We need a new toy quadcopter for the autumn range, about 100,000 a year. It goes to a supermarket chain that sells it under its own label and reopens the price every season, so aim for $9.50 at our gate for the craft alone, without handset or box. It's for children from eight up, flying in living rooms and in the garden on calm, dry days. The look is a little spaceship: a round white body with one big shiny eye in front (no camera), and a bumper ring with lights all the way round. You should be able to tell front from back in the dark.

It has to fly 6 minutes on one 3.7 V lithium cell, charged outside the craft. The rating plate says 21 W into the motors flat out at 3.7 V. On a half-empty cell it should still lift a quarter more than its own weight. Keep it under 110 g. It has to hold its height when the child lets go of the stick, and the radio must reach 30 m. The box tray gives us 280 x 280 x 55 mm. It will hit walls, so in level flight the ring should touch before the propellers do, and it should survive a 1 m drop. Children must be able to change a broken propeller without fitting the wrong one. EN 71-1 and EN IEC 62115 apply: the battery may only be reached with a tool, and no loose screw may be left over.

We have our own moulding hall and toolroom, a spray and pad-printing line, board assembly and hand assembly benches. Around us are suppliers for turned, headed, stamped and die-cast metal, springs, rubber, foam, textiles, magnets, motors, cells and packaging.

## Design

## What the flight asks for

The first mass budget is 88 g. I size the lift for 100 g, to cover leads, solder and the board's parts. Each rotor then carries 25 g in hover, and 31 g to lift a quarter more than the weight.

Six minutes from 600 mAh, using 80% of it, allows 0.48 Ah / 0.1 h = 4.8 A on average. A 1 m drop brings about 1 J. Crashes, not lift, decide the frame: even 0.4 N at the rotor, 60 mm out from the body, bends an arm by only 24 N mm.

## Large slow propellers or small fast ones

| Choice | Option | Result |
|---|---|---|
| Drive | 55 mm propellers on the motor shafts | Ideal hover power goes with 1/diameter, so 1.9 times as much. Less the gear loss, about 6.3 A and 4.6 minutes: too short |
| | 106 mm propellers on the same shafts | 3 mN m in hover needs 4.5 A per motor; the voltage losses then exceed 3.7 V |
| | Brushless motors | Four three-phase controllers work against the $9.50 |
| | **106 mm propellers, brushed motors, one gear stage** | About 4 A and 7 minutes |
| Guard | Four hoops at propeller height | Better protection, but 1.7 times the length of one ring: about 9 g more, which uses up the mass limit |
| | **One ring below the propellers** | Touches first in level flight; blades stay open above it |
| Frame | Ring and struts as a separate piece | Joints at every pod, where crashes load them |
| | **Ring, struts, arms and dome in one moulding** | One large mould, fewer pieces to assemble |

The rotors stand 125 mm apart, which leaves 19 mm between neighbouring tips. The ring is 250 mm across. Its outer edge lies 5.0 mm beyond the tip circle at the corners.

## The drive, from cell to blade

The motor is a bought 8 x 16.5 coreless type. It gives 0.69 mN m per ampere above 0.15 A. Teeth of module 0.3, 14 on 66, give a ratio of 4.71 at 12.0 mm centres. I take 85% efficiency for the gears and 37 g for 4.4 mN m at 6,800 rpm for the propeller. Both are estimates to be tested.

| | Hover | Full throttle, 3.7 V | Full throttle, full cell |
|---|---|---|---|
| Rotor speed, rpm | 5,580 | 6,540 | 7,070 |
| Rotor torque, mN m | 3.0 | 4.1 | 4.8 |
| Motor current, A | 1.2 | 1.65 | 1.9 |
| Total lift, g | 100 | 137 | 160 |

The heaviest steady tooth load comes at stall: 5 A gives 3.35 mN m, and 3.35 / 2.1 mm = 1.6 N. On a 2 mm face that is about 9 MPa at the root with a form factor of 0.3, which is modest for acetal and PA6.

Backlash is only 0.1 mm. If the motor sat in one shell and the shaft in the other, the play between the shells would go straight into the mesh. So one **motor holder** carries the motor and both bushes. Collars locate it on two bosses in the pod, and two screws fix it. Its sprung hook also holds the lower shell shut at the pod's outer side.

The rotor shaft is 2.4 mm steel with a collar. The collar passes the lift into the lower acetal bush. The motor is pressed into a sleeve, and a peg in the turret stops 0.15 mm above it, so it can't climb out of mesh. Windows and slots leave the drive open to cooling air, since rain is not part of the duty.

Clockwise shafts have two flats and anticlockwise ones three. Neither propeller fits the other's shaft.

## Pieces, materials and processes

At 100,000 a year every plastic piece earns a mould.

| Piece | Material | Process, and what it asks of the shape |
|---|---|---|
| Upper shell | PP | Moulded. Gates on posts inside the four arms, so no mark shows; windows and slots open along the pull |
| Lower shell, 4 ring covers, door | PP | Moulded without slides |
| Bezel | ABS | Moulded, sprayed metallic blue; PP would hold paint poorly |
| Lens | Black PC | Moulded in a polished cavity |
| 4 motor holders | PA6 | Moulded; a core rises behind the hook |
| 8 bushes, 4 gears, 4 screw keepers | Acetal | Moulded to size |
| 4 pinions | PA6 | Moulded, teeth wire-cut in the tool |
| 4 rotor shafts | C10C steel | Cold-headed, so the collar wastes no bar |
| 4 propellers | PP | Moulded; blades bend in a strike |
| Flight board | FR-4, 0.8 mm | Etched and placed |
| 2 battery pads | Foam | Die cut |

PP is the lightest choice for the shells and bends rather than cracks. Their walls are 0.7 mm, and 0.8 in the struts, for the mass limit.

## Ring, eye and lights

The ring is a channel that opens downward. A bought string of 32 blue LEDs lies in it at a pitch of about 27 mm, and four screwed covers shut it. Two blue lamps in the front arms and two red ones at the rear tell the ends apart. The bezel enters the dome from inside. Two screws hold its top, and ribs on the lower shell back its lower rim.

## Battery, board and wiring

The 36 x 25 x 8 pouch lies low in the belly, with its plugs stowed above it. The door slides 1.5 mm, so that four tongues hold it, and an M1.6 screw locks it. The screw's 1.15 mm neck runs in a 1.35 mm hole, too small for its thread, so it stays with the door.

The slide switch is rated 0.5 A and the motors can draw 7.6 A, so it switches the logic and lamps itself, and the motor rail through a 4 milliohm MOSFET on the board. With pull-down resistors alone, one failed transistor would run a propeller that no child can switch off. The battery plug is rated 9 A. Motor plugs are rated 2 A, and the controller holds each motor to 1.9 A. It stops all four when one draws 5 A for 0.2 s. A blocked motor that is held to 1.9 A need never draw 5 A and would go on heating. It is then given about 1.2 V (1.9 A x 0.65 ohm), at which a turning motor draws only 0.4 A. So the controller also stops all four when one draws, for 0.5 s, more than twice what a turning motor would at the same voltage; that peaks in flight don't trip it is to be tested.

The board hangs on four silicone grommets to keep vibration from the inertial sensor. A barometer serves the height hold. The aerial is a 31 mm wire, a quarter wave at 2.4 GHz.

The motors' and the string's leads run in combs in the upper shell, clear of the seam. Only the battery's pigtail passes into the lower shell, and must be threaded through the bay's roof before the two close.

## Assembly and service

The upper shell lies on its back until the shells are shut:

1. Eye and its two screws.
2. Four drives, each followed by its geared shaft.
3. Lamps, switch, LED string and ring covers.
4. Board, then its plugs.
5. Lower shell: four hooks snap and 12 screws go in.
6. Propellers with one screw each and a keeper pressed in over it, then battery and door.

A propeller changes with one screw, which stays in its hub, so each spare brings its own screw and keeper. A driver with a 2 mm blade reaches the screw through the keeper. A motor means opening the shells.

## Check against the brief

- **Flight, 6 minutes:** about 7 by calculation (0.48 Ah / 4 A); to be tested. With the raised ring asked for below and the 3 g it adds, hover takes about 4.3 A, which leaves 6.7 minutes.
- **3.7 V, 21 W:** 6.6 A at 3.2 V behind the losses is 21 W by calculation; to be tested. A freshly charged cell gives about 28 W for a short time.
- **Lift a quarter over weight:** 137 / 100 = 1.37 by calculation, after the 1.5 g of lift that the motor rail's MOSFET costs; to be tested. With the raised ring it is 137 / 103 = 1.33.
- **Under 110 g:** 88 g on the budget and 100 g on the allowance. Eight posts of 29 mm and a slightly longer path for the raised ring add about 3 g, which makes 103 g; to be weighed.
- **Tray 280 x 280 x 55:** met, 250 x 250 x 47.7, and about 260 x 260 with the raised ring.
- **Ring touches first:** met in level flight. The blades turn about 29 mm above the ring's widest line, so a tip leads once the craft leans more than about 10 degrees into a wall at a corner, or 18 at a side.
- **Right propeller only:** the flats stop the wrong one by an overlap of 0.25 mm. PP is soft, so whether a child can force it on is to be tested.
- **Battery behind a tool, no loose screw:** met at the battery, by the door and its captive screw. A propeller's screw would come off when the propeller is changed, and is small enough to lose. So an acetal keeper is pressed into the hub above it. The screw's 2.6 mm head can't pass the keeper's 2.2 mm hole, and both come off together; the keeper's hold in the PP is to be tested.
- **Front from back in the dark:** blue in front, red behind; to be tested, since the ring is blue too.
- **Height hold, 30 m radio, 1 m drop:** to be tested.
- **EN 71-1 and EN IEC 62115:** missed at the open blades, the point that I expect the test house to press; the rest is to be tested. The blades can injure a child's fingers or eyes, so the lighted ring must rise to propeller height and move out 5 mm, clear of the tips. Whether that is enough, with the blades still open above and below, is to be tested. Still to be worked out are the section of the eight posts, which a crash would bend 29 mm above the struts, the way of the string's leads down one of them, and the ring covers' joints round the posts. The model that follows doesn't have the raised ring, and the moulds for the upper shell and the ring covers must wait for it.
- **$9.50:** not costed, so not shown. Bought parts, material, machine and bench time and the moulds' share must be added up, with the raised ring, before the moulds are ordered. Brushed motors, the one-piece frame and the headed shafts serve it.

Two more points stay open. The battery's leads stay live up to the board with the switch off, so the instructions must say that the cell is unplugged for storage. The open pods also let in dust and hair, which can bind the gears. Their windows, 3.4 mm wide, must be narrowed or screened before the upper shell's mould is cut, and the cooling tested with them.

design.py (build123d, millimetres) builds the pieces and their assembly, and ends with product, the parts list, where each made piece names the folder of its shop programs. Its other words: bodies: what moves as one, the first standing still; joins: how the copies of a body hold; joints: a tree, each at 0 in the pose drawn; holds_by: the pair that keeps a setting, or hand, or load; flexible: thin and springy; couples: gears, screws, belts and cables; cables: drawn only; order: each copy with the way it comes from, and how far; show: about six seconds of the product at work; yearly: how many are made in a year; spec: the ratings, loads, sizes and flows of such a product; drives: what moves each axis; balances: it walks, flies, swims or balances. Part 1 of 2:

FILE: design.py
"""Toy quadcopter with a ball body, four geared rotors and a lighted bumper ring."""

from functools import cache
from math import acos, cos, degrees, hypot, pi, radians, sin, sqrt, tan

from build123d import *


# Shells. Both part at the seam, and their pod cups stand on the floor.
WALL = 0.7
SEAM = 8
RUN_ON = 2  # outer bodies run so far past the seam before they are trimmed
DRAFT = 1.5
RIB_DRAFT = 0.6
SHUT_OFF = 3  # lean of the edges at which a mould's halves shut on each other
RIB = 0.8
BALL_R, BALL_Z = 29.7, 18
BELLY_Z, BELLY_R = 0, 27.2
SCALLOP_R, SCALLOP_X, SCALLOP_LEAN = 45, 27.4, 4
ARM_W, ARM_TOP, ARM_BOTTOM, ARM_DRAFT = 12.8, 13.5, 5.7, 4
ARM_TOP_R, ARM_BOTTOM_R, ARM_BLEND = 2.6, 1.6, 3
RECESS_AT, RECESS_L, RECESS_W, RECESS_DEEP = 55, 18, 4, 0.4
PIP_AT, PIP_D, PIP_H = 58, 1, 0.2
GATE_POST_D, HORN_H = 2, 1.2
ARM_ANGLES = (225, 315, 45, 135)  # front left, front right, rear right, rear left

# Gear stage
MODULE, PINION_TEETH, GEAR_TEETH = 0.3, 14, 66
PRESSURE_ANGLE, SHIFT, PINION_THINNED, GEAR_THINNED = 20, 0.3, 0.02, 0.08  # 0.1 of backlash
CENTRES = MODULE * (PINION_TEETH + GEAR_TEETH) / 2
RATIO = GEAR_TEETH / PINION_TEETH

# Pods and turrets, placed along an arm
ROTOR_SPACING = 125
ROTOR_AT = ROTOR_SPACING / sqrt(2)
MOTOR_AT = ROTOR_AT - CENTRES
POD_R, POD_TOP, POD_SHOULDER_R, POD_CROWN_R, POD_HOLE = 12.7, 19.3, 5, 30, 4.6
CUP_EDGE_R = 1.2
WINDOW_IN, WINDOW_OUT, WINDOW_SPAN, WINDOW_ANGLES = 6.4, 9.8, 27, (0, 60, 120, 240, 300)
TURRET_R, TURRET_TOP, TURRET_EDGE_R, TURRET_DRAFT = 6.15, 26.3, 1.2, 1
SLOTS, SLOT_W, SLOT_IN, SLOT_BOTTOM = 6, 1.8, 3.3, 18.9

# Ring and struts
RING_ACROSS, RING_W, RING_TOP, RING_BOTTOM = 250, 7.6, 13, 4.8
RING_SIDE_R, RING_CORNER_R = 1200, 65  # on the middle line
RING_MID = (RING_ACROSS - RING_W) / 2
COVER_GAP, RING_SCREW_SEAT = 0.2, 6.7
RING_SCREWS_AT, RING_RIBS_AT = (0.25, 4, 7.75), (1.2, 2.8, 5.2, 6.8)  # along a cover, in lamp pitches
STRUT_BOW_R, STRUT_APEX = 135, (52.6, 104)
STRUT_FROM, STRUT_TO = 70, 119.5
STRUT_ROOT, STRUT_TIP = (5.8, 5.6), (4.2, 3.6)  # width, height
STRUT_WALL, STRUT_BLEND = 0.8, 1.5

# Bezel and lens, along an axis that looks forward and a little up
EYE_AT, EYE_TILT = (0, -26.2, 28.3), 13
OPENING_W, OPENING_H, OPENING_TILT, BEZEL_PLAY = 31.6, 38.6, 33, 0.1  # an ellipse, seen from so far above the horizon
CREST_R, BEZEL_FOOT_R, BEZEL_FOOT_AT = 13.2, 19.6, 22.2
BEZEL_ROOM_R, BEZEL_ROOM_AT = 20, 20
LENS_R, LENS_SUNK, LENS_RISE, LENS_WALL = 10.3, 1.1, 2, 1.1
PUPIL_D, PUPIL_SUNK, PUPIL_RISE = 3, 0.8, 0.4
LENS_SEAT, LENS_FLANGE_R, LENS_FLANGE_T = 2.1, 11.8, 1.1
EAR_X, EAR_Y, EAR_Z, EAR_W, EAR_T = 11, -5.5, 38.5, 4.6, 1.3
TAB_W, TAB_L, TAB_T, TAB_AT, TAB_Z = 3, 3, 1.2, 20.1, 12.5
BACKING_X, BACKING_Y, BACKING_TOP, BACKING_LEAN = 6, -26.4, 17.2, 7

# Tapping screws for plastics: diameter, length, head diameter, head height, pilot hole, clearance hole
SCREW_D, SCREW_L, SCREW_HEAD, SCREW_HEAD_H, PILOT, CLEAR = 1.4, 5, 2.7, 1.15, 1.1, 1.6
TIP_ROOM = 0.55
BOSS_D, HEAD_ROOM, SCREW_SEAT = 2.9, 0.3, 7.15
ROOT_SCREW_AT, POD_SCREW_AT, POD_SCREW_OFF, HOLDER_SCREW_OFF = 32.5, 66.5, 3, 5.6
COLLAR_H, SPIGOT_PLAY, LEAD_IN = 1, 0.1, 0.3

# Coreless motor 8 x 16.5, shaft down
MOTOR_D, MOTOR_L, MOTOR_CAP, MOTOR_SHAFT, MOTOR_OUT, MOTOR_NOSE, MOTOR_NOSE_H = 8, 16.5, 2.2, 1, 5, 3, 0.5
MOTOR_Z = SEAM
MOTOR_TOP = MOTOR_Z + MOTOR_L
LEAD_NOTCH_W, LEAD_NOTCH_AT = 2, 1.4

# Motor holder, bushes, gears and rotor shaft
PRESS, KEEPER_GAP = 0.1, 0.15  # interference of ribs and knurls; room under a hook, peg or rib that keeps a part in
DECK_T, SLEEVE_WALL, SLEEVE_H, SLEEVE_GRIP, SLEEVE_SLIT, PINION_HOLE = 0.9, 0.7, 8.3, 2, 2.4, 5.6
DECK_Z = MOTOR_Z - DECK_T
WEB_H, HORN_ANGLES = 5, (105, 255)
HOOK_R, HOOK_W, HOOK_TOP, HOOK_ROOT, HOOK_TIP, HOOK_ROOM, BARB = 10.7, 2.4, 14, 12.6, 5.8, 1.1, 0.7
CATCH_R, CATCH_Z, CATCH_W, CATCH_ROOM = HOOK_R + 0.1, DECK_Z + 0.05, HOOK_W + 2.6, 1.25
SHAFT_D, JOURNAL_D, END_PLAY = 2.4, 2.5, 0.3
BUSH_D, BUSH_L, BUSH_FLANGE_D, BUSH_FLANGE_T = 4.25, 2.5, 5.8, 0.85
BUSH_RIBS, BUSH_RIB_R, BUSH_RIB_H = 8, 0.6, 0.04
TUBE_D, TUBE_BORE, TUBE_TOP = 6.2, 3.4, 17.4
GEAR_Z, GEAR_W, GEAR_WEB, GEAR_RIM_R, GEAR_HUB_D, GEAR_HOLES, GEAR_HOLE_D = 3.3, 2, 0.9, 8.8, 4.8, 6, 3.6
GEAR_HUB_Z, GEAR_TOP = 2.3, GEAR_Z + GEAR_W
PINION_W, PINION_FLATS = 4, 5
SHAFT_FOOT, KNURL_D, COLLAR_D = 1.4, 2.6, 4.2
COLLAR_TOP = DECK_Z - BUSH_FLANGE_T - END_PLAY / 2
FLAT_AT, FLATS_L, THREAD_DEEP = 0.95, 4, 3.6
FLATS_A, FLATS_B = 2, 3  # neither hand of propeller goes on the other's shaft
PROP_SCREW_D, PROP_SCREW_PITCH, PROP_SCREW_L, PROP_SCREW_HEAD, PROP_SCREW_HEAD_H = 1.2, 0.25, 4, 2.6, 0.8

# Propeller
PROP_Z, HUB_Z, HUB_D, HUB_RECESS_D = 38.5, 22.8, 6.3, 3.4
SHAFT_TOP, HUB_FLOOR, HUB_PLAY, HUB_RIB_R, HUB_RIB_SPREAD = 30.4, 1, 0.1, 0.4, 25
BUSH_NOSE = HUB_Z - END_PLAY / 2 - TUBE_TOP - BUSH_FLANGE_T
PROP_R = 53
KEEPER_D, KEEPER_BORE, KEEPER_L = 4, 2.2, 2  # the ring over a propeller's screw
KEEPER_Z = SHAFT_TOP - PROP_Z + PROP_SCREW_L + PROP_SCREW_HEAD_H + 0.3  # the screw leaves the shaft before its head comes so high
# Blade sections: radius, drop of the back, pitch angle, camber radius, thickness
BLADE = ((0, 0, 0, 18, 2.2), (5, 0.2, 14, 20, 1.6), (10, 0.6, 18, 27, 1.15), (21, 0.8, 16, 38, 0.9), (35, 1, 15, 39, 0.8), (60, 1.2, 14, 42, 0.75))
# One blade in plan, round from the trailing root to the leading root: radius, across, corner radius
PLANFORM = ((4, 5.1, 10), (21, 14.2, 6), (PROP_R - 0.6, 4.9, 4.5), (PROP_R + 0.6, -6.2, 5.5), (36, -6.9, 200), (7, -5.9, 30))
PROP_ANGLES = (51, 49, 129, 148)  # hands are alike on each diagonal, so that the torques cancel

# Battery bay, door and switch
CELL_L, CELL_W, CELL_T = 36, 25, 8
BAY_L, BAY_W, BAY_R, BAY_TOP = 44, 26, 1.2, 9.7
DOOR_LAP, DOOR_PLAY, DOOR_SLIDE, DOOR_REACH, DOOR_RIB_H = 0.7, 0.2, 1.5, 20.4, 0.9
DOOR_TOP = BELLY_Z + WALL
DOOR_GATE_Y, GATE_POCKET_W, GATE_POCKET_DEEP = 8, 4, 0.5
CELL_Y, CELL_Z = (BAY_L - CELL_L) / 2 - 0.4, BAY_TOP - CELL_T
TONGUE_Y, TONGUE_W, TONGUE_L, TONGUE_X = 15.3, 4.4, 1.4, (DOOR_PLAY - DOOR_LAP - BAY_W / 2, 15.5)
DOOR_SCREW_X, DOOR_SEAT, DOOR_FLOOR, DOOR_BOSS_D, DOOR_BOSS_TOP = 17.6, 1.5, 0.9, 5.1, 4.8
DOOR_SCREW_D, DOOR_SCREW_PITCH, DOOR_SCREW_L, DOOR_SCREW_HEAD, DOOR_SCREW_HEAD_H = 1.6, 0.35, 6, 3.2, 1.3
DOOR_THREAD_L, DOOR_NECK_D, CAPTIVE_HOLE, DOOR_CLEAR = 2.4, 1.15, 1.35, 1.9
NUT_AF, NUT_T, NUT_Z, NUT_POCKET = 3.2, 1.3, DOOR_BOSS_TOP + WALL, 3.3  # ISO 4032 M1.6
PAD_L, PAD_W, PAD_T, PAD_FITTED = 20, 16, 1.5, 1
POWER_X, POWER_Y, POWER_W, POWER_T, POWER_PITCH, POWER_SOCKET_H, POWER_GRIP, POWER_PIN = 6.6, -2.7, 6.4, 3.4, 3, 6, 3.8, 1  # BT2.0
POWER_Z = BAY_TOP + PAD_FITTED + POWER_T / 2
STOW_W, STOW_END, STOW_TOP = 2 * POWER_X + POWER_W + 0.6, 11.4, POWER_Z + POWER_T / 2 + 0.1
SWITCH_Y, SWITCH_Z, SWITCH_L, SWITCH_W, SWITCH_H = 28.6, 13, 8.5, 3.7, 3.5
LEVER_L, LEVER_W, LEVER_OUT, LEVER_TRAVEL, SWITCH_PITCH, SWITCH_PIN_L = 1.5, 1.5, 3, 2, 2.5, 3.2  # SS12D00
NOTCH_W, NOTCH_TOP = LEVER_L + LEVER_TRAVEL + 0.5, SWITCH_Z + LEVER_W / 2 + 0.25

# Flight board and its plugs. It hangs in the dome with its parts downward; places on it are as seen from that side.
BOARD_L, BOARD_W, BOARD_R, BOARD_T, BOARD_Z, BOARD_HOLES, BOARD_HOLE_D = 44, 40, 6, 0.8, 22.5, (36, 29), 4
BOARD_TOP = BOARD_Z + BOARD_T
DAMPER_BORE, DAMPER_D, DAMPER_FLANGE, DAMPER_FITTED, POST_RIBS, POST_CORED, WASHER_D, WASHER_T = 3, 5.5, 1.2, 1.05, 4.8, 9.5, 4.6, 0.3
PIGTAIL_Y, PIGTAIL_CORE = -17.3, 0.8
MOTOR_SOCKET = (5.9, 4.5, 6, 2, 0.5, 2)  # JST PH: length, width, height, pitch, pin, poles
LAMP_SOCKET = (4.25, 3.2, 4.2, 1.25, 0.3, 2)  # Molex PicoBlade
SWITCH_SOCKET = (5.5, 3.2, 4.2, 1.25, 0.3, 3)  # Molex PicoBlade; its middle pole is empty, so that a lamp's plug can't bridge the live ones
SOCKET_WALL, PLUG_PROUD, PIN_OUT = 0.5, 1.5, 1.5
MOTOR_SOCKET_X, MOTOR_SOCKET_Y = 17, 6.2
LAMP_SOCKET_X, LAMP_SOCKET_Y, RING_SOCKET_X = 12.3, 17, 4.2
AERIAL_AT, AERIAL_D, AERIAL_CORE, AERIAL_UP, AERIAL_ACROSS, AERIAL_BEND = (5, 11.5), 0.8, 0.4, 17, 14, 3  # a quarter wave at 2.4 GHz

# Lamps
LAMP_AT, LAMP_Z, LAMP_D, LAMP_FLANGE_D, LAMP_FLANGE_T, LAMP_L, LAMP_LEADS = 41, 9.6, 3, 3.8, 1, 5.2, 4
CRADLE_W = 4.8
STRING_LAMPS, STRING_OFF, STRING_Z, STRING_W, STRING_H, BEAD = 32, 2, 9.1, 0.45, 0.9, (2.6, 1.2, 1.3)

# Leads over their insulation, and the combs that hold them in the upper shell
POWER_LEAD_D, MOTOR_LEAD_D, LEAD_D = 1.6, 0.8, 0.5  # AWG 22, 28 and 32
LANE, MOTOR_LEAD_Z, RING_LEAD_Z, RING_LEAD_STEP, COMB_Z, PINCH = 3.4, 10.9, 9.5, 0.55, 8.3, 0.05
COMBS_AT = (LAMP_AT + LAMP_FLANGE_T + RIB / 2 + 0.1, PIP_AT)
STRUT_CLIPS, POD_CLIP_R, POD_CLIP_ANGLE = (112, 98, 82), 9.8, 143

UP = (Align.CENTER, Align.CENTER, Align.MIN)
DOWN = (Align.CENTER, Align.CENTER, Align.MAX)
ARMS = [Rot(0, 0, angle) for angle in ARM_ANGLES]
EYE = Plane(origin=EYE_AT, x_dir=(1, 0, 0), z_dir=(0, -cos(radians(EYE_TILT)), sin(radians(EYE_TILT))))
OPENING = Plane(origin=(0, 0, BALL_Z), x_dir=(1, 0, 0), z_dir=(0, -cos(radians(OPENING_TILT)), sin(radians(OPENING_TILT))))
ARM_SCREWS = ((ROOT_SCREW_AT, 0), (POD_SCREW_AT, POD_SCREW_OFF), (POD_SCREW_AT, -POD_SCREW_OFF))
CORNERS = ((-1, -1), (1, -1), (1, 1), (-1, 1))
HOLDER_SCREWS = ((0, HOLDER_SCREW_OFF), (0, -HOLDER_SCREW_OFF))
BOARD_POSTS = [(x * BOARD_HOLES[0] / 2, y * BOARD_HOLES[1] / 2) for x, y in CORNERS]
MOTOR_SOCKETS = [(-x * MOTOR_SOCKET_X, y * MOTOR_SOCKET_Y, -90 * x) for x, y in CORNERS]
# Four arm lamps and the ring's string
LAMP_SOCKETS = [(-x * LAMP_SOCKET_X, y * LAMP_SOCKET_Y, 90 + 90 * y) for x, y in CORNERS] + [(-RING_SOCKET_X, LAMP_SOCKET_Y, 180)]
SWITCH_SOCKET_AT = (RING_SOCKET_X, LAMP_SOCKET_Y, 180)
PIGTAIL_X = (POWER_X - POWER_PITCH / 2, POWER_X + POWER_PITCH / 2)  # relief holes for plus and minus; their pads lie at minus these


def slope(angle):
    return tan(radians(angle))


def polar(radius, angle):
    return Vector(radius * cos(radians(angle)), radius * sin(radians(angle)))


def level(z):
    return Plane.XY.offset(z)


def peg(x, y, d, start, end, draft=RIB_DRAFT):
    """A drafted round, d across at height start and narrower toward height end."""
    return Solid.make_cone(d / 2, d / 2 - abs(end - start) * slope(draft), abs(end - start), Plane((x, y, start), z_dir=(0, 0, end - start)))


def rib(x, y, length, width, start, end, turn=0, corner=0, draft=RIB_DRAFT):
    """A drafted block, length by width at height start and narrower toward height end."""
    with BuildPart() as block:
        with BuildSketch(Plane((x, y, start), x_dir=polar(1, turn), z_dir=(0, 0, end - start))):
            Rectangle(length, width)
        extrude(amount=abs(end - start), taper=draft)
        if corner:
            fillet([edge for edge in block.edges() if abs((edge % 0.5).Z) > 0.5], min(corner, min(length, width) / 2 - abs(end - start) * slope(draft) - 0.05))
    return block.part


def stub(x, y, length, width, tip, root, turn=0, draft=RIB_DRAFT):
    """A drafted block, length by width at its free end and wider toward its root."""
    more = 2 * abs(root - tip) * slope(draft)
    return rib(x, y, length + more, width + more, root, tip, turn, draft=draft)


def web(corners, width=RIB):
    """An upright rib with these corners of x and z, width thick at its top."""
    heights = [z for _, z in corners]
    with BuildPart() as plate:
        with BuildSketch(Plane.XZ):
            Polygon(*corners, align=None)
        extrude(amount=width, both=True)
        add(stub(0, 0, RING_ACROSS, width, max(heights), min(heights)), mode=Mode.INTERSECT)
    return plate.part


def slit(x, y, width, top, turn=0):
    """The way for a lead up into a comb that stands across the direction turn; its mouth flares."""
    depth = top - SEAM
    return rib(x, y, 3 * RIB, width + 2 * (depth - width / 2) * slope(2 * DRAFT), SEAM, top, turn, draft=2 * DRAFT)


def funnel(x, y, d, z, way=-1):
    """The lead-in of a bore whose mouth lies at height z."""
    return peg(x, y, d + 2 * LEAD_IN, z, z + way * (LEAD_IN + 0.1), 45)


def in_arm(corner, *points):
    """From along, across (toward the y axis) and height in the arm at that corner."""
    return [(corner[0] * (r - across) / sqrt(2), corner[1] * (r + across) / sqrt(2), z) for r, across, z in points]


def blends(part, *skins):
    """The edges of part along which all the given bodies meet."""
    return [edge for edge in part.edges() if all(max(skin.shell().distance_to(edge @ t) for t in (0.3, 0.7)) < 1e-3 for skin in skins)
            and abs(abs((edge @ 0.5).Z - SEAM) - RUN_ON) + abs((edge % 0.5).Z) > 1e-3]


# Outer bodies. With an inset each gives the room inside it.

@cache
def scallops(inset, way):
    """The two hollows in the ball's sides, above (way 1) or below (way -1) the seam."""
    with BuildPart() as cutters:
        with Locations(*[Plane((x * (SCALLOP_X + SCALLOP_R), 0, SEAM - way * 2 * RUN_ON), x_dir=(x, 0, 0), z_dir=(0, 0, way)) for x in (1, -1)]):
            foot = SCALLOP_R + inset - 2 * RUN_ON * slope(SCALLOP_LEAN)
            Cone(foot, foot + BALL_R * 1.2 * slope(SCALLOP_LEAN), BALL_R * 1.2, align=UP)
    return cutters.part


def ball_radius(z, inset=0):
    """Of the ball's drafted skirt."""
    return (BALL_R - inset) / cos(radians(DRAFT)) + (BALL_Z - z) * slope(DRAFT)


@cache
def dome(inset=0):
    foot = SEAM - RUN_ON
    with BuildPart() as body:
        with BuildSketch(Plane.XZ):
            with BuildLine():
                crown = CenterArc((0, BALL_Z), BALL_R - inset, DRAFT, 90 - DRAFT)
                Polyline(crown @ 1, (0, foot), (ball_radius(foot, inset), foot), crown @ 0)
            make_face()
        revolve(axis=Axis.Z)
        add(scallops(inset, 1), mode=Mode.SUBTRACT)
    return body.part.solid()


@cache
def belly(inset=0):
    top, floor, rim = SEAM + RUN_ON, BELLY_Z + inset, ball_radius(SEAM, inset)
    with BuildPart() as body:
        with BuildSketch(Plane.XZ) as half:
            with BuildLine():
                flank = TangentArc((rim, SEAM), (BELLY_R + 0.6 - inset, floor), tangent=(-slope(2 * DRAFT), -1))
                Polyline(flank @ 1, (0, floor), (0, top), (rim + RUN_ON * slope(2 * DRAFT), top), flank @ 0)
            make_face()
            fillet(half.vertices().group_by(Axis.Y)[0].sort_by(Axis.X)[-1], 1.5 - inset)
        revolve(axis=Axis.Z)
        add(scallops(inset, -1), mode=Mode.SUBTRACT)
    return body.part.solid()


@cache
def arm(inset=0, way=1):
    """The upper (way 1) or lower (way -1) half of the arm that runs along +x."""
    crown, corner = (ARM_TOP, ARM_TOP_R) if way > 0 else (ARM_BOTTOM, ARM_BOTTOM_R)
    foot, crown = SEAM - way * RUN_ON, crown - way * inset
    half = lambda z: ARM_W / 2 - inset - way * (z - SEAM) * slope(ARM_DRAFT)
    with BuildPart() as body:
        with BuildSketch(Plane.YZ.offset(BALL_R - 7)) as section:
            Polygon(*[(-half(foot), foot), (half(foot), foot), (half(crown), crown), (-half(crown), crown)][::way], align=None)
            fillet(section.vertices().group_by(Axis.Y)[-(way > 0)], corner - inset)
        extrude(amount=ROTOR_AT - POD_R + 4 - (BALL_R - 7))
    return body.part.solid()


@cache
def pod(inset=0):
    foot, lean = SEAM - RUN_ON, slope(2 * DRAFT)
    side = lambda z: (POD_R - inset - (z - SEAM) * lean, z)
    with BuildPart() as body:
        with BuildSketch(Plane.XZ):
            with Locations((0, POD_TOP - POD_CROWN_R)):
                Circle(POD_CROWN_R - inset)
            Polygon((0, foot), side(foot), side(POD_TOP + 1), (0, POD_TOP + 1), align=None, mode=Mode.INTERSECT)
            fillet(vertices().sort_by(Axis.Y)[-2], POD_SHOULDER_R - inset)
        revolve(axis=Axis.Z)
    return body.part.solid().moved(Location((ROTOR_AT, 0, 0), (0, 0, 180)))


@cache
def can(at, radius, end, edge, draft, inset=0):
    """A drafted round with a broken edge, from the seam up or down to the height end: turret, pod cup and pinion lobe."""
    way = 1 if end > SEAM else -1
    with BuildPart() as body:
        add(peg(at, 0, 2 * (radius - inset + RUN_ON * slope(draft)), SEAM - way * RUN_ON, end - way * inset, draft))
        fillet(body.edges().sort_by(Axis.Z)[-(way > 0)], edge - inset)
    return body.part.solid()


def turret():
    return can(MOTOR_AT, TURRET_R, TURRET_TOP, TURRET_EDGE_R, TURRET_DRAFT)


@cache
def turret_room(inset):
    """Behind the slots it leans more than the skin, since the mould's halves shut on each other there."""
    foot, knee = SEAM - RUN_ON, SLOT_BOTTOM - 0.3
    across = lambda z: 2 * (TURRET_R - inset - (z - SEAM) * slope(TURRET_DRAFT))
    with BuildPart() as room:
        add([peg(MOTOR_AT, 0, across(foot), foot, knee, TURRET_DRAFT), peg(MOTOR_AT, 0, across(knee), knee, TURRET_TOP - inset, SHUT_OFF)])
        fillet(room.edges().sort_by(Axis.Z)[-1], TURRET_EDGE_R - inset)
    return room.part.solid()


def cups(inset=0):
    return [can(ROTOR_AT, POD_R, 0, CUP_EDGE_R, DRAFT, inset), can(MOTOR_AT, TURRET_R, 0, CUP_EDGE_R, DRAFT, inset)]


def bow(y):
    """The middle line of the rear right arm's rear strut: x at y."""
    return STRUT_APEX[0] + STRUT_BOW_R - sqrt(STRUT_BOW_R ** 2 - (y - STRUT_APEX[1]) ** 2)


@cache
def strut(inset=0, side=1):
    """One of the two bowed struts of the arm that runs along +x, lofted through arches that shrink toward the ring."""
    sections, count = [], 6
    for k in range(count):
        share = k / (count - 1)
        y = STRUT_FROM + share * (STRUT_TO - STRUT_FROM)
        width, height = (tip + (root - tip) * (1 - share) ** 1.3 for root, tip in zip(STRUT_ROOT, STRUT_TIP))
        half, top = width / 2 - inset, SEAM + height - inset
        flank = [(half + 0.1, SEAM - RUN_ON), (half + 0.05, SEAM - 1), (half, SEAM), (half * 0.96, top - half), (half * 0.68, top - half * 0.28)]
        arch = [Vector(bow(y) + u, y, z) for u, z in [*flank, (0, top), *((-u, z) for u, z in flank[::-1])]]
        arch = [Vector(p.X + p.Y, side * (p.Y - p.X), p.Z * sqrt(2)) / sqrt(2) for p in arch]
        sections.append(Face(Wire([Edge.make_spline(arch, parameters=[0, 1, 2, 4.4, 6, 7.6, 9.2, 10.8, 13.2, 14.2, 15.2]), Edge.make_line(arch[-1], arch[0])])))
    with BuildPart() as body:
        loft(sections)
    return body.part.solid()


@cache
def ring_line():
    """The ring's middle line at z = 0: four long arcs and four corner arcs."""
    reach, back = RING_SIDE_R - RING_CORNER_R, RING_SIDE_R - RING_MID
    centre = (sqrt(2 * reach ** 2 - back ** 2) - back) / 2
    end = Vector(centre, centre) + Vector(centre, centre + back) * (RING_CORNER_R / reach)
    corner = Vector(centre, centre) + polar(RING_CORNER_R, 45)
    with BuildLine() as line:
        for turn in range(0, 360, 90):
            ThreePointArc(*(Vector(p).rotate(Axis.Z, -turn) for p in ((-end.X, end.Y), (0, RING_MID), end)))
            ThreePointArc(*(Vector(p).rotate(Axis.Z, -turn) for p in (end, corner, (end.Y, end.X))))
    return line.wire()


def round_the_ring(section):
    """A section, drawn with x outward from the middle line and y up, turned along each arc of the ring."""
    with BuildPart() as body:
        for arc in ring_line().edges():
            out = (arc @ 0 - arc.arc_center).normalized()
            axis = Axis(arc.arc_center, out.cross(arc % 0))
            revolve(Plane(arc @ 0, x_dir=out, z_dir=out.cross(Vector(0, 0, 1))) * section, axis, degrees(arc.length / arc.radius))
    return body.part.solid()


@cache
def ring(inset=0, way=1):
    """The upper (way 1) or lower (way -1) half of the ring."""
    crown, foot, lean = RING_TOP if way > 0 else RING_BOTTOM, SEAM - way * RUN_ON, 2 * DRAFT
    height = abs(crown - SEAM)
    if way > 0:
        radius = (RING_W / 2 - height * slope(lean)) * cos(radians(lean)) / (1 - sin(radians(lean)))
    else:
        radius = (RING_W ** 2 / 4 + height ** 2) / (2 * height)
        lean = 90 - degrees(acos(1 - height / radius))
    touch = Vector((radius - inset) * cos(radians(lean)), crown - way * (radius - (radius - inset) * sin(radians(lean))))
    toe = touch.X + abs(touch.Y - foot) * slope(lean)
    with BuildSketch() as section:
        with BuildLine():
            arc = ThreePointArc(touch, (0, crown - way * inset), (-touch.X, touch.Y))
            Polyline(arc @ 1, (-toe, foot), (toe, foot), arc @ 0)
        make_face()
    return round_the_ring(section.face())


def on_the_ring(pitches):
    """The place on the ring's middle line so many lamp pitches from the middle of the rear side; x points outward."""
    line = ring_line()
    share = (line.param_at_point((0, RING_MID, 0)) + pitches / STRING_LAMPS) % 1
    out = (line % share).cross(Vector(0, 0, 1))
    return Plane(line @ share, x_dir=out if out.dot(line @ share) > 0 else -out, z_dir=(0, 0, 1)).location


def on_covers(stations):
    return [on_the_ring(k * STRING_LAMPS / 4 + station) for k in range(4) for station in stations]


def on_arms(*shapes):
    return [place * shape for place in ARMS for shape in shapes]


def upper_rooms(share=1):
    """What lies inside the upper shell's skin by that share of its walls."""
    wall, strut_wall = share * WALL, share * STRUT_WALL
    return [dome(wall), ring(wall), *on_arms(arm(wall), pod(wall), turret_room(wall), strut(strut_wall, 1), strut(strut_wall, -1))]


def lower_bodies(inset):
    return [belly(inset), *on_arms(arm(inset, -1), *cups(inset))]


def opening(play=0):
    """The elliptic way through the dome's wall that the bezel fills."""
    with BuildPart() as way:
        with BuildSketch(OPENING.offset(BEZEL_ROOM_AT)):
            Ellipse(OPENING_W / 2 - play, OPENING_H / 2 - play)
        extrude(amount=BALL_R / 2)
    return way.part


def hood(front, front_r, back, back_r):
    """A slanting cone between a circle on the lens's axis and one on the opening's."""
    with BuildPart() as cone:
        with BuildSketch(EYE.offset(-front)):
            Circle(front_r)
        with BuildSketch(OPENING.offset(back)):
            Circle(back_r)
        loft(ruled=True)
    return cone.part


@cache
def vents():
    """Cutters for the windows of one pod, the hole for its bush, and the slots of its turret."""
    with BuildPart() as slot:
        add(rib((SLOT_IN + TURRET_R + 1) / 2, 0, TURRET_R + 1 - SLOT_IN, SLOT_W + 0.2, TURRET_TOP + 2, SLOT_BOTTOM, draft=TURRET_DRAFT))
        fillet(slot.edges(), 0.8)
    with BuildPart() as cutters:
        with BuildSketch(level(POD_TOP + 1)):
            with Locations((ROTOR_AT, 0)):
                with Locations(*[Rot(0, 0, angle) for angle in WINDOW_ANGLES]):
                    Polygon(*(polar(r, a * WINDOW_SPAN / 2) for r, a in ((WINDOW_IN, -1), (WINDOW_OUT, -1), (WINDOW_OUT, 1), (WINDOW_IN, 1))), align=None)
                fillet(vertices(), 0.5)
        extrude(amount=-4.8, taper=DRAFT)
        add(peg(ROTOR_AT, 0, POD_HOLE, POD_TOP + 1, POD_TOP - WALL - 0.3))
        with Locations((MOTOR_AT, 0)), PolarLocations(0, SLOTS, 180 / SLOTS):
            add(slot.part)
    return cutters.part


@cache
def upper_skin():
    with BuildPart() as skin:
        add([dome(), *on_arms(arm())])
        fillet([edge for place in ARMS for edge in blends(skin.part, dome(), place * arm())], ARM_BLEND)
    with BuildPart() as frame:
        add([ring(), *on_arms(pod(), strut(0, 1), strut(0, -1))])
        near = [edge for edge in frame.edges() if edge.geom_type == GeomType.BSPLINE and edge.length < 2 * RING_W + 2 * RUN_ON + 4]
        fillet([edge for edge in near if (edge @ 0.5).Z > SEAM - RUN_ON + 0.01], STRUT_BLEND)
        add([skin.part, *on_arms(turret())])
    return frame.part


def recess(grow=0):
    """The long dent in an arm's top; grown by the wall, the swelling under it."""
    with BuildPart() as dent:
        with BuildSketch(level(ARM_TOP - grow / 2)):
            with Locations((RECESS_AT, 0)):
                SlotOverall(RECESS_L + 2 * grow, RECESS_W + 2 * grow)
        extrude(amount=-RECESS_DEEP - grow / 2, taper=30)
    return dent.part


def switch_notch():
    return stub(0, BALL_R, NOTCH_W, 2, NOTCH_TOP, SEAM - 1, draft=SHUT_OFF)


def ring_lead_z(y=0):
    """Of the string's lower lead, which follows the strut down toward the ring."""
    return RING_LEAD_Z - RING_LEAD_STEP * (y > STRUT_APEX[1])


def arm_fittings():
    """Inside the top of the arm that runs along +x."""
    inside = ARM_TOP - WALL / 2
    with BuildPart() as fittings:
        add([peg(x, y, BOSS_D + 0.1, inside, SEAM) & arm(WALL / 2) for x, y in ARM_SCREWS])
        for side in (1, -1):  # a web ties each pod boss to the arm's side
            add(rib(POD_SCREW_AT, side * (POD_SCREW_OFF + BOSS_D / 2), RIB, BOSS_D / 2 + 1.4, ARM_TOP, RING_LEAD_Z + 2 * RING_LEAD_STEP) & arm(WALL / 2))
        # Combs for the leads; the lamp's flange lies between the first comb and a cradle
        add([stub(at, 0, RIB, ARM_W, COMB_Z, ARM_TOP) & arm(WALL / 2) for at in COMBS_AT])
        add(stub(LAMP_AT - RIB / 2 - 0.1, 0, RIB, CRADLE_W, COMB_Z, inside))
        with BuildSketch(Plane.YZ.offset(LAMP_AT - 2 * RIB)):
            with Locations((0, LAMP_Z - LAMP_D)):
                SlotCenterToCenter(2 * LAMP_D, LAMP_D + 0.14, rotation=90)
        extrude(amount=LAMP_L, mode=Mode.SUBTRACT)
        add([recess(WALL), peg(PIP_AT, 0, GATE_POST_D, ARM_TOP - WALL, SEAM)])  # the melt enters by this post
        add(peg(MOTOR_AT, 0, 1.6, TURRET_TOP - WALL / 2, MOTOR_TOP + KEEPER_GAP))  # holds the motor down
        add([peg(ROTOR_AT + x, y, BOSS_D + 0.2, POD_TOP, SEAM) & pod(WALL / 2) for x, y in HOLDER_SCREWS])
    return fittings.solids()


def dome_fittings():
    """Bosses for the bezel, posts for the board and a cradle for the switch."""
    crown, shoulder, back, low = BALL_Z + BALL_R, BOARD_TOP + DAMPER_FITTED, SWITCH_Y - SWITCH_H - 0.1, SWITCH_Z - SWITCH_W / 2
    with BuildPart() as fittings:
        add([peg(x * EAR_X, EAR_Y, BOSS_D + 0.2, crown, EAR_Z) for x in (1, -1)])
        for x, y in BOARD_POSTS:  # a damper stops on the ribs and its screw on the post, which sets the squeeze
            add(peg(x, y, DAMPER_BORE + 0.35, crown, BOARD_Z - DAMPER_FITTED, 0.5))
            add([stub(x, y, POST_RIBS, RIB - 0.1, shoulder, crown, turn) for turn in (45, 135)])
        for side in (1, -1):
            add(stub(side * (SWITCH_L + RIB + 0.3) / 2, back + 3 - RIB, RIB, 6, low, crown))
            add(stub(side * SWITCH_L / 2, back - RIB / 2, 2 * RIB + 0.2, RIB - 0.02, low, crown))
        add(stub(0, SWITCH_Y, RIB, 3.6, low + SWITCH_W + 0.05, crown))
        add(dome(WALL / 2), mode=Mode.INTERSECT)
    return fittings.solids()


def ring_fittings():
    """Bosses for the covers' screws, and forks that hold the lamp string."""
    inside = RING_TOP - WALL + 0.3
    boss = peg(0, 0, BOSS_D + 0.1, inside, SEAM)
    fork = stub(STRING_OFF + 0.4, 2 * RIB, 3, WALL, STRING_Z - 0.4, RING_TOP) - slit(STRING_OFF, 2 * RIB, STRING_W, STRING_Z + STRING_H, 90)
    return [*(place * boss for place in on_covers(RING_SCREWS_AT)), *(place * fork & ring(WALL / 2) for place in on_covers(RING_RIBS_AT))]


def ring_lead_clips():
    """Slit ribs that keep the string's leads in their strut, and away from the gear in their pod."""
    width, clips = LEAD_D - PINCH, []
    for y in STRUT_CLIPS:
        turn = degrees(acos((bow(y + 0.5) - bow(y - 0.5)) / hypot(1, bow(y + 0.5) - bow(y - 0.5))))
        clip = stub(bow(y), y, RIB, STRUT_ROOT[0], COMB_Z, ARM_TOP, turn) & ARMS[2] * strut(STRUT_WALL / 2)
        clips.append(clip - slit(bow(y), y, width, ring_lead_z(y) + RING_LEAD_STEP + 0.3, turn))
    at, across = Vector(ROTOR_AT, 0) + polar(POD_CLIP_R, POD_CLIP_ANGLE), POD_CLIP_ANGLE + 90
    middle = at + polar(1, POD_CLIP_ANGLE)
    clip = stub(middle.X, middle.Y, RIB, 4.4, COMB_Z, POD_TOP, across) & pod(WALL / 2)
    return [*clips, ARMS[2] * (clip - slit(at.X, at.Y, width, RING_LEAD_Z + RING_LEAD_STEP + 0.3, across))]


def comb_slits():
    """For the motor's pair in each arm, and for the string's in the rear right one."""
    lanes = [(k, -LANE, 2 * MOTOR_LEAD_D - PINCH, MOTOR_LEAD_Z + MOTOR_LEAD_D / 2) for k in range(4)] + [(2, LANE, LEAD_D - PINCH, RING_LEAD_Z + RING_LEAD_STEP + 0.3)]
    return [slit(*in_arm(CORNERS[k], (at, lane, 0))[0][:2], width, top, ARM_ANGLES[k]) for k, lane, width, top in lanes for at in COMBS_AT]


@cache
def make_upper_shell():
    """Dome, arm tops, pod tops, turrets, struts and ring in one moulding. It carries the drives, the board and all their leads."""
    depth = SCREW_L + TIP_ROOM
    with BuildPart() as shell:
        add(upper_skin())
        add(upper_rooms(), mode=Mode.SUBTRACT)
        split(bisect_by=level(SEAM), keep=Keep.TOP)
        add([*on_arms(*arm_fittings()), *dome_fittings(), *ring_fittings(), *ring_lead_clips()])
        add([*on_arms(recess() - peg(PIP_AT, 0, PIP_D + 0.2, ARM_TOP - RECESS_DEEP - 0.1, ARM_TOP - RECESS_DEEP + PIP_H, 45), *vents().solids()), opening()], mode=Mode.SUBTRACT)
        add([
            switch_notch(), *comb_slits(),
            *on_arms(*(peg(x, y, PILOT, SEAM, SCREW_SEAT + depth, 0.5) for x, y in ARM_SCREWS), *(peg(ROTOR_AT + x, y, PILOT + 0.04, SEAM, TUBE_TOP, 0.5) for x, y in HOLDER_SCREWS)),
            *(place * peg(0, 0, PILOT, SEAM, RING_SCREW_SEAT + depth, 0.5) for place in on_covers(RING_SCREWS_AT)),
            *(peg(x * EAR_X, EAR_Y, PILOT, EAR_Z, EAR_Z - EAR_T + depth + 1, 0.5) for x in (1, -1)),
            *(peg(x, y, PILOT + 0.04, BOARD_Z - DAMPER_FITTED, BOARD_Z + POST_CORED, 0.5) for x, y in BOARD_POSTS),
        ], mode=Mode.SUBTRACT)
    return shell.part


def bay(grow=0):
    """The battery bay, and over it the pocket in which the mated plugs and the pigtail are stowed."""
    return [rib(0, 0, BAY_W + 0.2 + 2 * grow, BAY_L + 0.2 + 2 * grow, DOOR_TOP, BAY_TOP + grow, corner=BAY_R + grow),
            rib(0, (STOW_END - BAY_L / 2 + 0.3) / 2, STOW_W + 2 * grow, STOW_END + BAY_L / 2 - 0.3 + 2 * grow, BAY_TOP - 1, STOW_TOP + grow, corner=BAY_R + grow)]


def door_plate(grow, slide, start, end):
    """Six-sided: it covers the bay and reaches out over the screw. Lengthened by the slide it is the rebate."""
    side, half, far = BAY_W / 2 + DOOR_LAP - DOOR_PLAY + grow, BAY_L / 2 + DOOR_LAP - DOOR_PLAY + grow, DOOR_REACH + grow + slide
    cut = DOOR_REACH - BAY_W / 2 + 0.5 + 0.6 * grow
    with BuildPart() as plate:
        with BuildSketch(level(start)):
            Polygon((-side, -half), (far - cut, -half), (far, cut - half), (far, half - cut), (far - cut, half), (-side, half), align=None)
            fillet(vertices(), BAY_R + DOOR_LAP - DOOR_PLAY + grow)
        extrude(amount=end - start)
    return plate.part


def door_seat(grow=0, start=BELLY_Z - 1):
    """The rebate for the door, and the pocket for its screw boss."""
    width = DOOR_BOSS_D + 2 * (DOOR_PLAY + grow) + 0.1
    return [door_plate(DOOR_PLAY + grow, DOOR_SLIDE, start, DOOR_TOP + grow),
            rib(DOOR_SCREW_X + DOOR_SLIDE - 3, 0, width + 6, width, max(start, BELLY_Z + WALL / 2), DOOR_BOSS_TOP + grow, corner=width / 2)]


def tongue_slots():
    """The door's tongues rise through these and slide over their edge. Open from above, so that the mould's core forms them."""
    hinge, latch = TONGUE_X
    return [stub(hinge - 0.6, y * TONGUE_Y, 3, TONGUE_W + 0.5, DOOR_TOP, BAY_TOP + 2, draft=SHUT_OFF) for y in (1, -1)] + \
           [rib(latch + DOOR_SLIDE - 0.3, y * TONGUE_Y, DOOR_SLIDE + 1.3, TONGUE_W + 0.5, DOOR_TOP + 2, DOOR_TOP) for y in (1, -1)]


def pigtail_hole():
    """Lets the pigtail's socket through the pocket's roof."""
    return rib(-POWER_X + 0.4, PIGTAIL_Y + 1, POWER_W + 0.6, 2 * POWER_T + 0.6, STOW_TOP + 2, STOW_TOP - 0.5, corner=0.6)


def catch_window():
    """Under the catch in a pod cup; the mould's cavity rises through it. Its back stays within the cup's wall."""
    middle, foot = ROTOR_AT + CATCH_R + 0.2, BELLY_Z - 1
    return stub(middle + 0.5, 0, CATCH_ROOM + 1, HOOK_W + 0.6, CATCH_Z, foot, draft=SHUT_OFF) & stub(middle - 0.5, 0, CATCH_ROOM + 1, 2 * HOOK_W, CATCH_Z, foot)


def horn(inner, wall, floor, width=RIB):
    """A rib on a wall of the lower shell that runs on above the seam, with a lead-in, and locates the upper shell's wall."""
    top, face = SEAM + HORN_H, wall - SPIGOT_PLAY
    return web([(inner - 0.1, floor), (wall + 0.2, floor), (wall + 0.3, SEAM), (face, SEAM), (face - 0.05, top - 2 * LEAD_IN), (face - 0.05 - LEAD_IN, top), (inner, top)], width)


def cup_fittings():
    """Inside the floor and the cup of the arm that runs along +x."""
    floor, pad, under_lamp = ARM_BOTTOM + WALL / 2, SCREW_HEAD + HEAD_ROOM + 2 * RIB, LAMP_AT + LAMP_L - 2
    with BuildPart() as fittings:
        add(peg(ROOT_SCREW_AT, 0, pad + 0.2, floor, SEAM + COLLAR_H))
        add([peg(ROOT_SCREW_AT, 0, BOSS_D + 2 * SPIGOT_PLAY, SEAM + COLLAR_H, SEAM), funnel(ROOT_SCREW_AT, 0, BOSS_D + SPIGOT_PLAY, SEAM + COLLAR_H)], mode=Mode.SUBTRACT)
        add([rib(POD_SCREW_AT, side * (POD_SCREW_OFF + 1), pad, pad + 2, ARM_BOTTOM, SEAM, corner=pad / 2) & arm(WALL / 2, -1) for side in (1, -1)])
        add(stub(under_lamp, 0, RIB, LAMP_D, LAMP_Z - LAMP_D / 2 - KEEPER_GAP, floor))  # keeps the lamp in its cradle
        with Locations(*[Location((RECESS_AT - 3, 0, 0), (0, 0, turn)) for turn in (90, 270)]):
            add(horn(ARM_W / 2 - WALL - 1.2, ARM_W / 2 - WALL, floor + 0.15))
        with Locations(*[Location((ROTOR_AT, 0, 0), (0, 0, turn)) for turn in HORN_ANGLES]):
            add(horn(CATCH_R, POD_R - WALL, WALL - 0.1))
        # The catch for the motor holder's hook
        add(Pos(ROTOR_AT, 0) * horn(CATCH_R, sqrt((POD_R - WALL) ** 2 - (CATCH_W / 2 + 0.1) ** 2), WALL - 0.1, CATCH_W))
    return fittings.solids()


def belly_fittings():
    """Ribs behind the bezel's lower rim, and a rib and tongue that shut the switch in."""
    floor, top = BELLY_Z + WALL / 2, SEAM + HORN_H
    skirt = sqrt(ball_radius(SEAM, WALL) ** 2 - (BACKING_X + RIB / 2) ** 2) - SPIGOT_PLAY
    backing = [(-BALL_R, floor), (-BAY_L / 2 - WALL / 2, floor), (-BAY_L / 2 - WALL / 2, STOW_TOP + WALL), (BACKING_Y + 1, BACKING_TOP), (BACKING_Y, BACKING_TOP),
               (BACKING_Y - (BACKING_TOP - top) * slope(BACKING_LEAN), top), (LEAD_IN + 0.05 - skirt, top), (0.05 - skirt, top - 2 * LEAD_IN), (-skirt, SEAM), (-BALL_R, SEAM)]
    under = SWITCH_Z - SWITCH_W / 2 - KEEPER_GAP
    keeper = [(BAY_L / 2 + WALL / 2, floor), (BALL_R, floor), (BALL_R - 0.2, under), (SWITCH_Y - SWITCH_H, under), (BAY_L / 2 + WALL / 2, BAY_TOP)]
    tongue = [(NOTCH_W / 2 - KEEPER_GAP + (NOTCH_TOP - z) * slope(SHUT_OFF), z) for z in (SEAM - 0.1, 2 * SWITCH_Z - NOTCH_TOP)]
    with BuildPart() as fittings:
        add([Location((x * BACKING_X, 0, 0), (0, 0, 90)) * web(backing) for x in (1, -1)] + [Rot(0, 0, 90) * web(keeper)])
        add(belly(WALL / 2) + Solid.make_cylinder(BALL_R, BACKING_TOP, level(SEAM)), mode=Mode.INTERSECT)
        add(Pos(0, ball_radius(SEAM) - WALL / 2 - 0.1) * web([*tongue, *((-x, z) for x, z in tongue[::-1])], WALL))
    return fittings.solids()


@cache
def make_lower_shell():
    """Belly with the battery bay, arm floors, pod cups and pinion lobes."""
    with BuildPart() as shell:
        add([belly(), *on_arms(arm(0, -1))])
        fillet([edge for place in ARMS for edge in blends(shell.part, belly(), place * arm(0, -1))], ARM_BLEND)
        add(on_arms(*cups()))
        add(lower_bodies(WALL), mode=Mode.SUBTRACT)
        split(bisect_by=level(SEAM), keep=Keep.BOTTOM)
        add([*on_arms(*cup_fittings()), *belly_fittings()])
        # Battery bay and the door's seat
        add([*bay(WALL), *door_seat(WALL, BELLY_Z + WALL / 2), peg(DOOR_SCREW_X, 0, NUT_AF + 2.2, NUT_Z - 0.1, NUT_Z + NUT_POCKET)])
        add([*bay(), *door_seat(), pigtail_hole()], mode=Mode.SUBTRACT)
        add([rib(x * (BAY_W + STOW_W + 1.2) / 4, CELL_Y - CELL_L / 2 - 0.3 - RIB / 2, (BAY_W - STOW_W) / 2, RIB + 0.15, BAY_TOP + WALL / 2, CELL_Z + 0.5) for x in (1, -1)])  # the cell's front stops
        add(tongue_slots(), mode=Mode.SUBTRACT)
        add(stub(POWER_X - POWER_W / 2 - 0.3 - RIB / 2, POWER_Y - 3, RIB, 2 * POWER_SOCKET_H, BAY_TOP + PAD_T, STOW_TOP + WALL / 2))  # keeps the plugs in their lane
        # The nut is pressed down onto its floor, and its pocket is deeper than the screw can push it
        with BuildSketch(level(NUT_Z)):
            with Locations((DOOR_SCREW_X, 0)):
                RegularPolygon((NUT_AF - PRESS) / 2, 6, major_radius=False)
        extrude(amount=NUT_POCKET, mode=Mode.SUBTRACT)
        with BuildSketch(level(DOOR_BOSS_TOP)):
            with Locations((DOOR_SCREW_X + DOOR_SLIDE / 2, 0)):
                SlotCenterToCenter(DOOR_SLIDE, DOOR_CLEAR)
        extrude(amount=WALL, mode=Mode.SUBTRACT)
        add([funnel(DOOR_SCREW_X, 0, NUT_AF + 0.1, NUT_Z + NUT_POCKET), *on_arms(catch_window())], mode=Mode.SUBTRACT)
        add(on_arms(*(peg(x, y, SCREW_HEAD + HEAD_ROOM + 0.05, ARM_BOTTOM - 2, SCREW_SEAT) for x, y in ARM_SCREWS)), mode=Mode.SUBTRACT)
        add(on_arms(*(peg(x, y, CLEAR + 0.05, ARM_BOTTOM, SEAM + 0.5) for x, y in ARM_SCREWS)), mode=Mode.SUBTRACT)
    return shell.part

@cache
def make_ring_cover():
    """Shuts a quarter of the lamp channel from below. Its cross ribs enter the channel, locate it and keep the lamp string in its forks. Its corner lies on +x."""
    turn = ARMS[2].inverse()
    screws, ribs = ([turn * place for place in on_covers(stations) if min(place.position.X, place.position.Y) > 0] for stations in (RING_SCREWS_AT, RING_RIBS_AT))
    face, top, skin = RING_W / 2 - WALL - SPIGOT_PLAY, STRING_Z - KEEPER_GAP, turn * ring(WALL / 2, -1)
    half = [(RING_W / 2, RING_BOTTOM), (RING_W / 2, SEAM), (face, SEAM), (face - 0.05, top - LEAD_IN), (face - 0.05 - LEAD_IN, top)]
    cross_rib = web([*half, *((-x, z) for x, z in half[::-1])], WALL)
    with BuildPart() as cover:
        add(turn * ring(0, -1))
        add(turn * ring(WALL, -1), mode=Mode.SUBTRACT)
        split(bisect_by=level(SEAM), keep=Keep.BOTTOM)
        middle = (RING_ACROSS + COVER_GAP) / 2
        add(turn * rib(middle, middle, RING_ACROSS, RING_ACROSS, SEAM + 1, RING_BOTTOM - 1), mode=Mode.INTERSECT)
        # Ribs, and pads for the screws
        add([*(place * cross_rib & skin for place in ribs), *(place * peg(0, 0, SCREW_HEAD + HEAD_ROOM + 2 * RIB, RING_BOTTOM, SEAM) & skin for place in screws)])
        add([place * peg(0, 0, SCREW_HEAD + HEAD_ROOM + 0.05, RING_BOTTOM - 1, RING_SCREW_SEAT) for place in screws], mode=Mode.SUBTRACT)
        add([place * peg(0, 0, CLEAR + 0.05, RING_BOTTOM, SEAM + 0.5) for place in screws], mode=Mode.SUBTRACT)
    return cover.part


def tongue_windows():
    """Under the door's tongues; the mould's cavity rises through them."""
    return [rib(x - TONGUE_L / 2 - 0.1, y * TONGUE_Y, TONGUE_L + 0.2, TONGUE_W + 0.6, BELLY_Z - 0.1, DOOR_TOP + 0.1) for x in TONGUE_X for y in (1, -1)]


@cache
def make_battery_door():
    """Slides shut, so that a tongue holds each corner; a captive screw then locks the slide."""
    with BuildPart() as door:
        add(door_plate(0, 0, BELLY_Z, DOOR_TOP))
        with BuildSketch(level(BELLY_Z)):  # a pocket sinks the gate's stub
            with Locations((DOOR_REACH, DOOR_GATE_Y)):
                RectangleRounded(2 * GATE_POCKET_DEEP, GATE_POCKET_W, 0.4)
        extrude(amount=WALL, mode=Mode.SUBTRACT)
        with BuildSketch(level(DOOR_TOP)):  # a rib round the edge, inside the bay
            with Locations((-DOOR_SLIDE / 2, 0)):
                edge = RectangleRounded(BAY_W - DOOR_SLIDE - 0.3, BAY_L - 0.3, BAY_R)
                RectangleRounded(edge.width - 2 * RIB, edge.rectangle_height - 2 * RIB, BAY_R / 2, mode=Mode.SUBTRACT)
        extrude(amount=DOOR_RIB_H)
        add(tongue_windows(), mode=Mode.SUBTRACT)
        for x, under in zip(TONGUE_X, (DOOR_TOP + 0.1, DOOR_TOP + WALL + 0.1)):
            with BuildSketch(*[Plane.XZ.offset(y * TONGUE_Y) for y in (1, -1)]):
                Polygon((x, DOOR_TOP), (x + 0.9, DOOR_TOP), (x + 0.85, under + RIB), (x - TONGUE_L, under + RIB), (x - TONGUE_L, under + 0.25), (x - TONGUE_L / 2, under), (x, under), align=None)
            extrude(amount=TONGUE_W / 2, both=True)
        floor = DOOR_SEAT + DOOR_FLOOR
        add([peg(DOOR_SCREW_X, 0, DOOR_BOSS_D, DOOR_TOP, floor), peg(DOOR_SCREW_X, 0, DOOR_CLEAR + 2 * RIB + 0.1, floor, DOOR_BOSS_TOP)])
        # The screw's neck runs in a hole smaller than its thread, which draws back into the boss
        add([peg(DOOR_SCREW_X, 0, DOOR_SCREW_HEAD + HEAD_ROOM, BELLY_Z, DOOR_SEAT), peg(DOOR_SCREW_X, 0, DOOR_CLEAR + 0.05, DOOR_BOSS_TOP, floor)], mode=Mode.SUBTRACT)
        with Locations((DOOR_SCREW_X, 0, floor)):
            Hole(CAPTIVE_HOLE / 2)
    return door.part


@cache
def make_bezel():
    """Goes into the dome's opening from inside. Two ears hold its top, and two ribs of the lower shell back its lower rim."""
    with BuildPart() as sunk:  # keeps the ears under the skin
        add(hood(0.6, CREST_R - 0.3, BEZEL_FOOT_AT - 0.5, BEZEL_FOOT_R))
        extrude(sunk.faces().filter_by(GeomType.PLANE).sort_by(Axis.Y)[-1], amount=BEZEL_FOOT_AT)
    with BuildPart() as ears:
        with BuildSketch(Plane.XZ.offset(-EAR_Y - EAR_W / 2)):
            with Locations((0, EAR_Z - EAR_T / 2)), GridLocations(2 * EAR_X, 0, 2, 1):
                Rectangle(EAR_W, EAR_T)
        extrude(amount=EAR_W)
        extrude(ears.faces().group_by(Axis.Y)[0], amount=16, taper=-1)
        add(sunk.part, mode=Mode.INTERSECT)
        add([peg(x * EAR_X, EAR_Y, CLEAR, EAR_Z - EAR_T - 1, EAR_Z + 1) for x in (1, -1)], mode=Mode.SUBTRACT)
    with BuildPart() as tab:  # takes the gate, behind the dome's wall and clear of it
        with BuildSketch(OPENING.offset(TAB_AT)):
            with Locations((0, -OPENING_H / 2 - 0.5)):
                Rectangle(TAB_W, TAB_L)
        extrude(amount=TAB_T / 2, both=True)
        split(bisect_by=level(TAB_Z), keep=Keep.TOP)
    with BuildPart() as bezel:
        add(hood(0, CREST_R, BEZEL_FOOT_AT, BEZEL_FOOT_R))
        with BuildSketch(OPENING.offset(BEZEL_FOOT_AT)):
            Circle(BEZEL_FOOT_R)
        extrude(amount=BEZEL_ROOM_AT + 0.2 - BEZEL_FOOT_AT)
        add(opening(BEZEL_PLAY), mode=Mode.INTERSECT)
        add(hood(LENS_SEAT, LENS_FLANGE_R + 0.3, BEZEL_ROOM_AT, BEZEL_ROOM_R), mode=Mode.SUBTRACT)
        add([ears.part, tab.part])
        with BuildSketch(Plane(EYE.origin, x_dir=EYE.x_dir, z_dir=-EYE.y_dir)):  # dish and the opening for the lens
            Polygon((0, -LENS_SEAT - 0.1), (LENS_R + 0.4, -LENS_SEAT - 0.1), (LENS_R + 0.1, -LENS_SUNK), (CREST_R - 0.3, 0), (0, 0), align=None)
        revolve(axis=Axis(EYE.origin, EYE.z_dir), mode=Mode.SUBTRACT)
    return bezel.part


@cache
def make_lens():
    """A dummy: a glossy cap with a sunk pupil, and a flange behind the bezel's lip. Its axis is z."""
    radius = (LENS_R ** 2 + LENS_RISE ** 2) / (2 * LENS_RISE)
    face = lambda r, under=0: (r, LENS_RISE - LENS_SUNK - radius + sqrt(radius ** 2 - r ** 2) - under)
    pupil, inner, back = PUPIL_D / 2, LENS_R - LENS_WALL, -LENS_SEAT - LENS_FLANGE_T
    well = face(pupil)[1] - PUPIL_SUNK
    with BuildPart() as lens:
        with BuildSketch(Plane.XZ):
            with BuildLine():
                TangentArc((0, well + PUPIL_RISE), (pupil - 0.1, well), tangent=(1, 0))
                Line((pupil - 0.1, well), face(pupil))
                ThreePointArc(face(pupil), face(LENS_R / 2), face(LENS_R))
                Polyline(face(LENS_R), (LENS_R + 0.25, -LENS_SEAT), (LENS_FLANGE_R, -LENS_SEAT), (LENS_FLANGE_R, back), (inner + 0.2, back), face(inner, LENS_WALL))
                ThreePointArc(face(inner, LENS_WALL), face(LENS_R / 2, LENS_WALL), face(pupil + LENS_WALL, LENS_WALL))
                Polyline(face(pupil + LENS_WALL, LENS_WALL), (pupil + LENS_WALL / 2, well - LENS_WALL), (0, well - LENS_WALL), (0, well + PUPIL_RISE))
            make_face()
        revolve(axis=Axis.Z)
    return lens.part


def blade_row(x):
    """Drop, pitch angle, camber radius and thickness at x; the far blade is the near one turned half round."""
    a, b = next((a, b) for a, b in zip(BLADE, BLADE[1:]) if abs(x) <= b[0])
    drop, pitch, camber, thick = (u + (v - u) * (abs(x) - a[0]) / (b[0] - a[0]) for u, v in zip(a[1:], b[1:]))
    return drop, pitch if x > 0 else -pitch, camber, thick


def blade_plate(top=0, bottom=1, below=0):
    """The twisted, cambered plate of both blades, between two shares of its thickness; z = 0 is the hub's top."""
    sections, half = [], 20
    for x in range(-60, 61, 5):
        drop, pitch, camber, thick = blade_row(x)
        faces = []
        for share, lower in ((top, 0), (bottom, below)):
            z = lambda y: -drop - y * slope(pitch) - y * y / (2 * camber) - share * thick * hypot(1, slope(abs(pitch)) + 0.1) - lower
            faces.append([Vector(x, -half, z(-half)), Vector(x, 0, 2 * z(0) - (z(-half) + z(half)) / 2), Vector(x, half, z(half))])
        back, face = faces
        sections.append(Face(Wire([Edge.make_bezier(*back), Edge.make_line(back[-1], face[-1]), Edge.make_bezier(*face[::-1]), Edge.make_line(face[0], back[0])])))
    with BuildPart() as plate:
        loft(sections)
    return plate.part


def flat_angles(flats):
    return [90 + 360 * k / flats for k in range(flats)]


def keyed(flats):
    """The section of a rotor shaft's upper end."""
    with BuildSketch() as section:
        Circle(SHAFT_D / 2)
        with Locations(*[Rot(0, 0, angle) * Pos(FLAT_AT, 0) for angle in flat_angles(flats)]):
            Rectangle(SHAFT_D, SHAFT_D, align=(Align.MIN, Align.CENTER), mode=Mode.SUBTRACT)
    return section.sketch


def propeller(clockwise, flats):
    foot, stop = HUB_Z - PROP_Z, SHAFT_TOP - PROP_Z
    corners, step = [(way * x, way * y, r) for way in (1, -1) for x, y, r in PLANFORM], stop - FLATS_L + 0.3
    with BuildPart() as piece:
        with BuildSketch(level(foot)) as plan:
            Polygon(*[(x, y) for x, y, _ in corners[::-1]], align=None)
            for x, y, r in corners:
                fillet(plan.vertices().sort_by_distance((x, y, 0))[0], r)
        extrude(amount=5 - foot)
        add(blade_plate(), mode=Mode.INTERSECT)
        if not clockwise:
            mirror(about=Plane.XZ, mode=Mode.REPLACE)
        add(peg(0, 0, HUB_D + 0.2, -1.5, foot))
        add(peg(0, 0, HUB_RECESS_D + 0.1, 1, stop + HUB_FLOOR), mode=Mode.SUBTRACT)
        # The screw's keeper is pressed down onto a step
        add(peg(0, 0, KEEPER_D + 0.1, 1, KEEPER_Z + KEEPER_L), mode=Mode.SUBTRACT)
        with Locations((0, 0, KEEPER_Z)):
            Cylinder((KEEPER_D - PRESS) / 2, KEEPER_L + 0.1, align=UP, mode=Mode.SUBTRACT)
        # A push fit: crush ribs centre the hub's foot on the shaft, and the bore above them has the size of its keyed end
        with BuildSketch(level(foot)):
            Circle((SHAFT_D + HUB_PLAY) / 2)
            with Locations(*[polar((SHAFT_D - PRESS) / 2 + HUB_RIB_R + 0.01, angle + side * HUB_RIB_SPREAD) for angle in flat_angles(flats) for side in (1, -1)]):
                Circle(HUB_RIB_R, mode=Mode.SUBTRACT)
        extrude(amount=step - foot, mode=Mode.SUBTRACT)
        extrude(level(step) * keyed(flats), amount=stop - step, mode=Mode.SUBTRACT)
        add(funnel(0, 0, SHAFT_D - PRESS, foot, 1), mode=Mode.SUBTRACT)
        with Locations((0, 0, stop)):
            Cylinder(PROP_SCREW_D / 2 + 0.1, HUB_FLOOR, align=UP, mode=Mode.SUBTRACT)
    return piece.part


@cache
def make_propeller_a():
    """Turns clockwise, seen from above."""
    return propeller(True, FLATS_A)


@cache
def make_propeller_b():
    """Turns anticlockwise."""
    return propeller(False, FLATS_B)
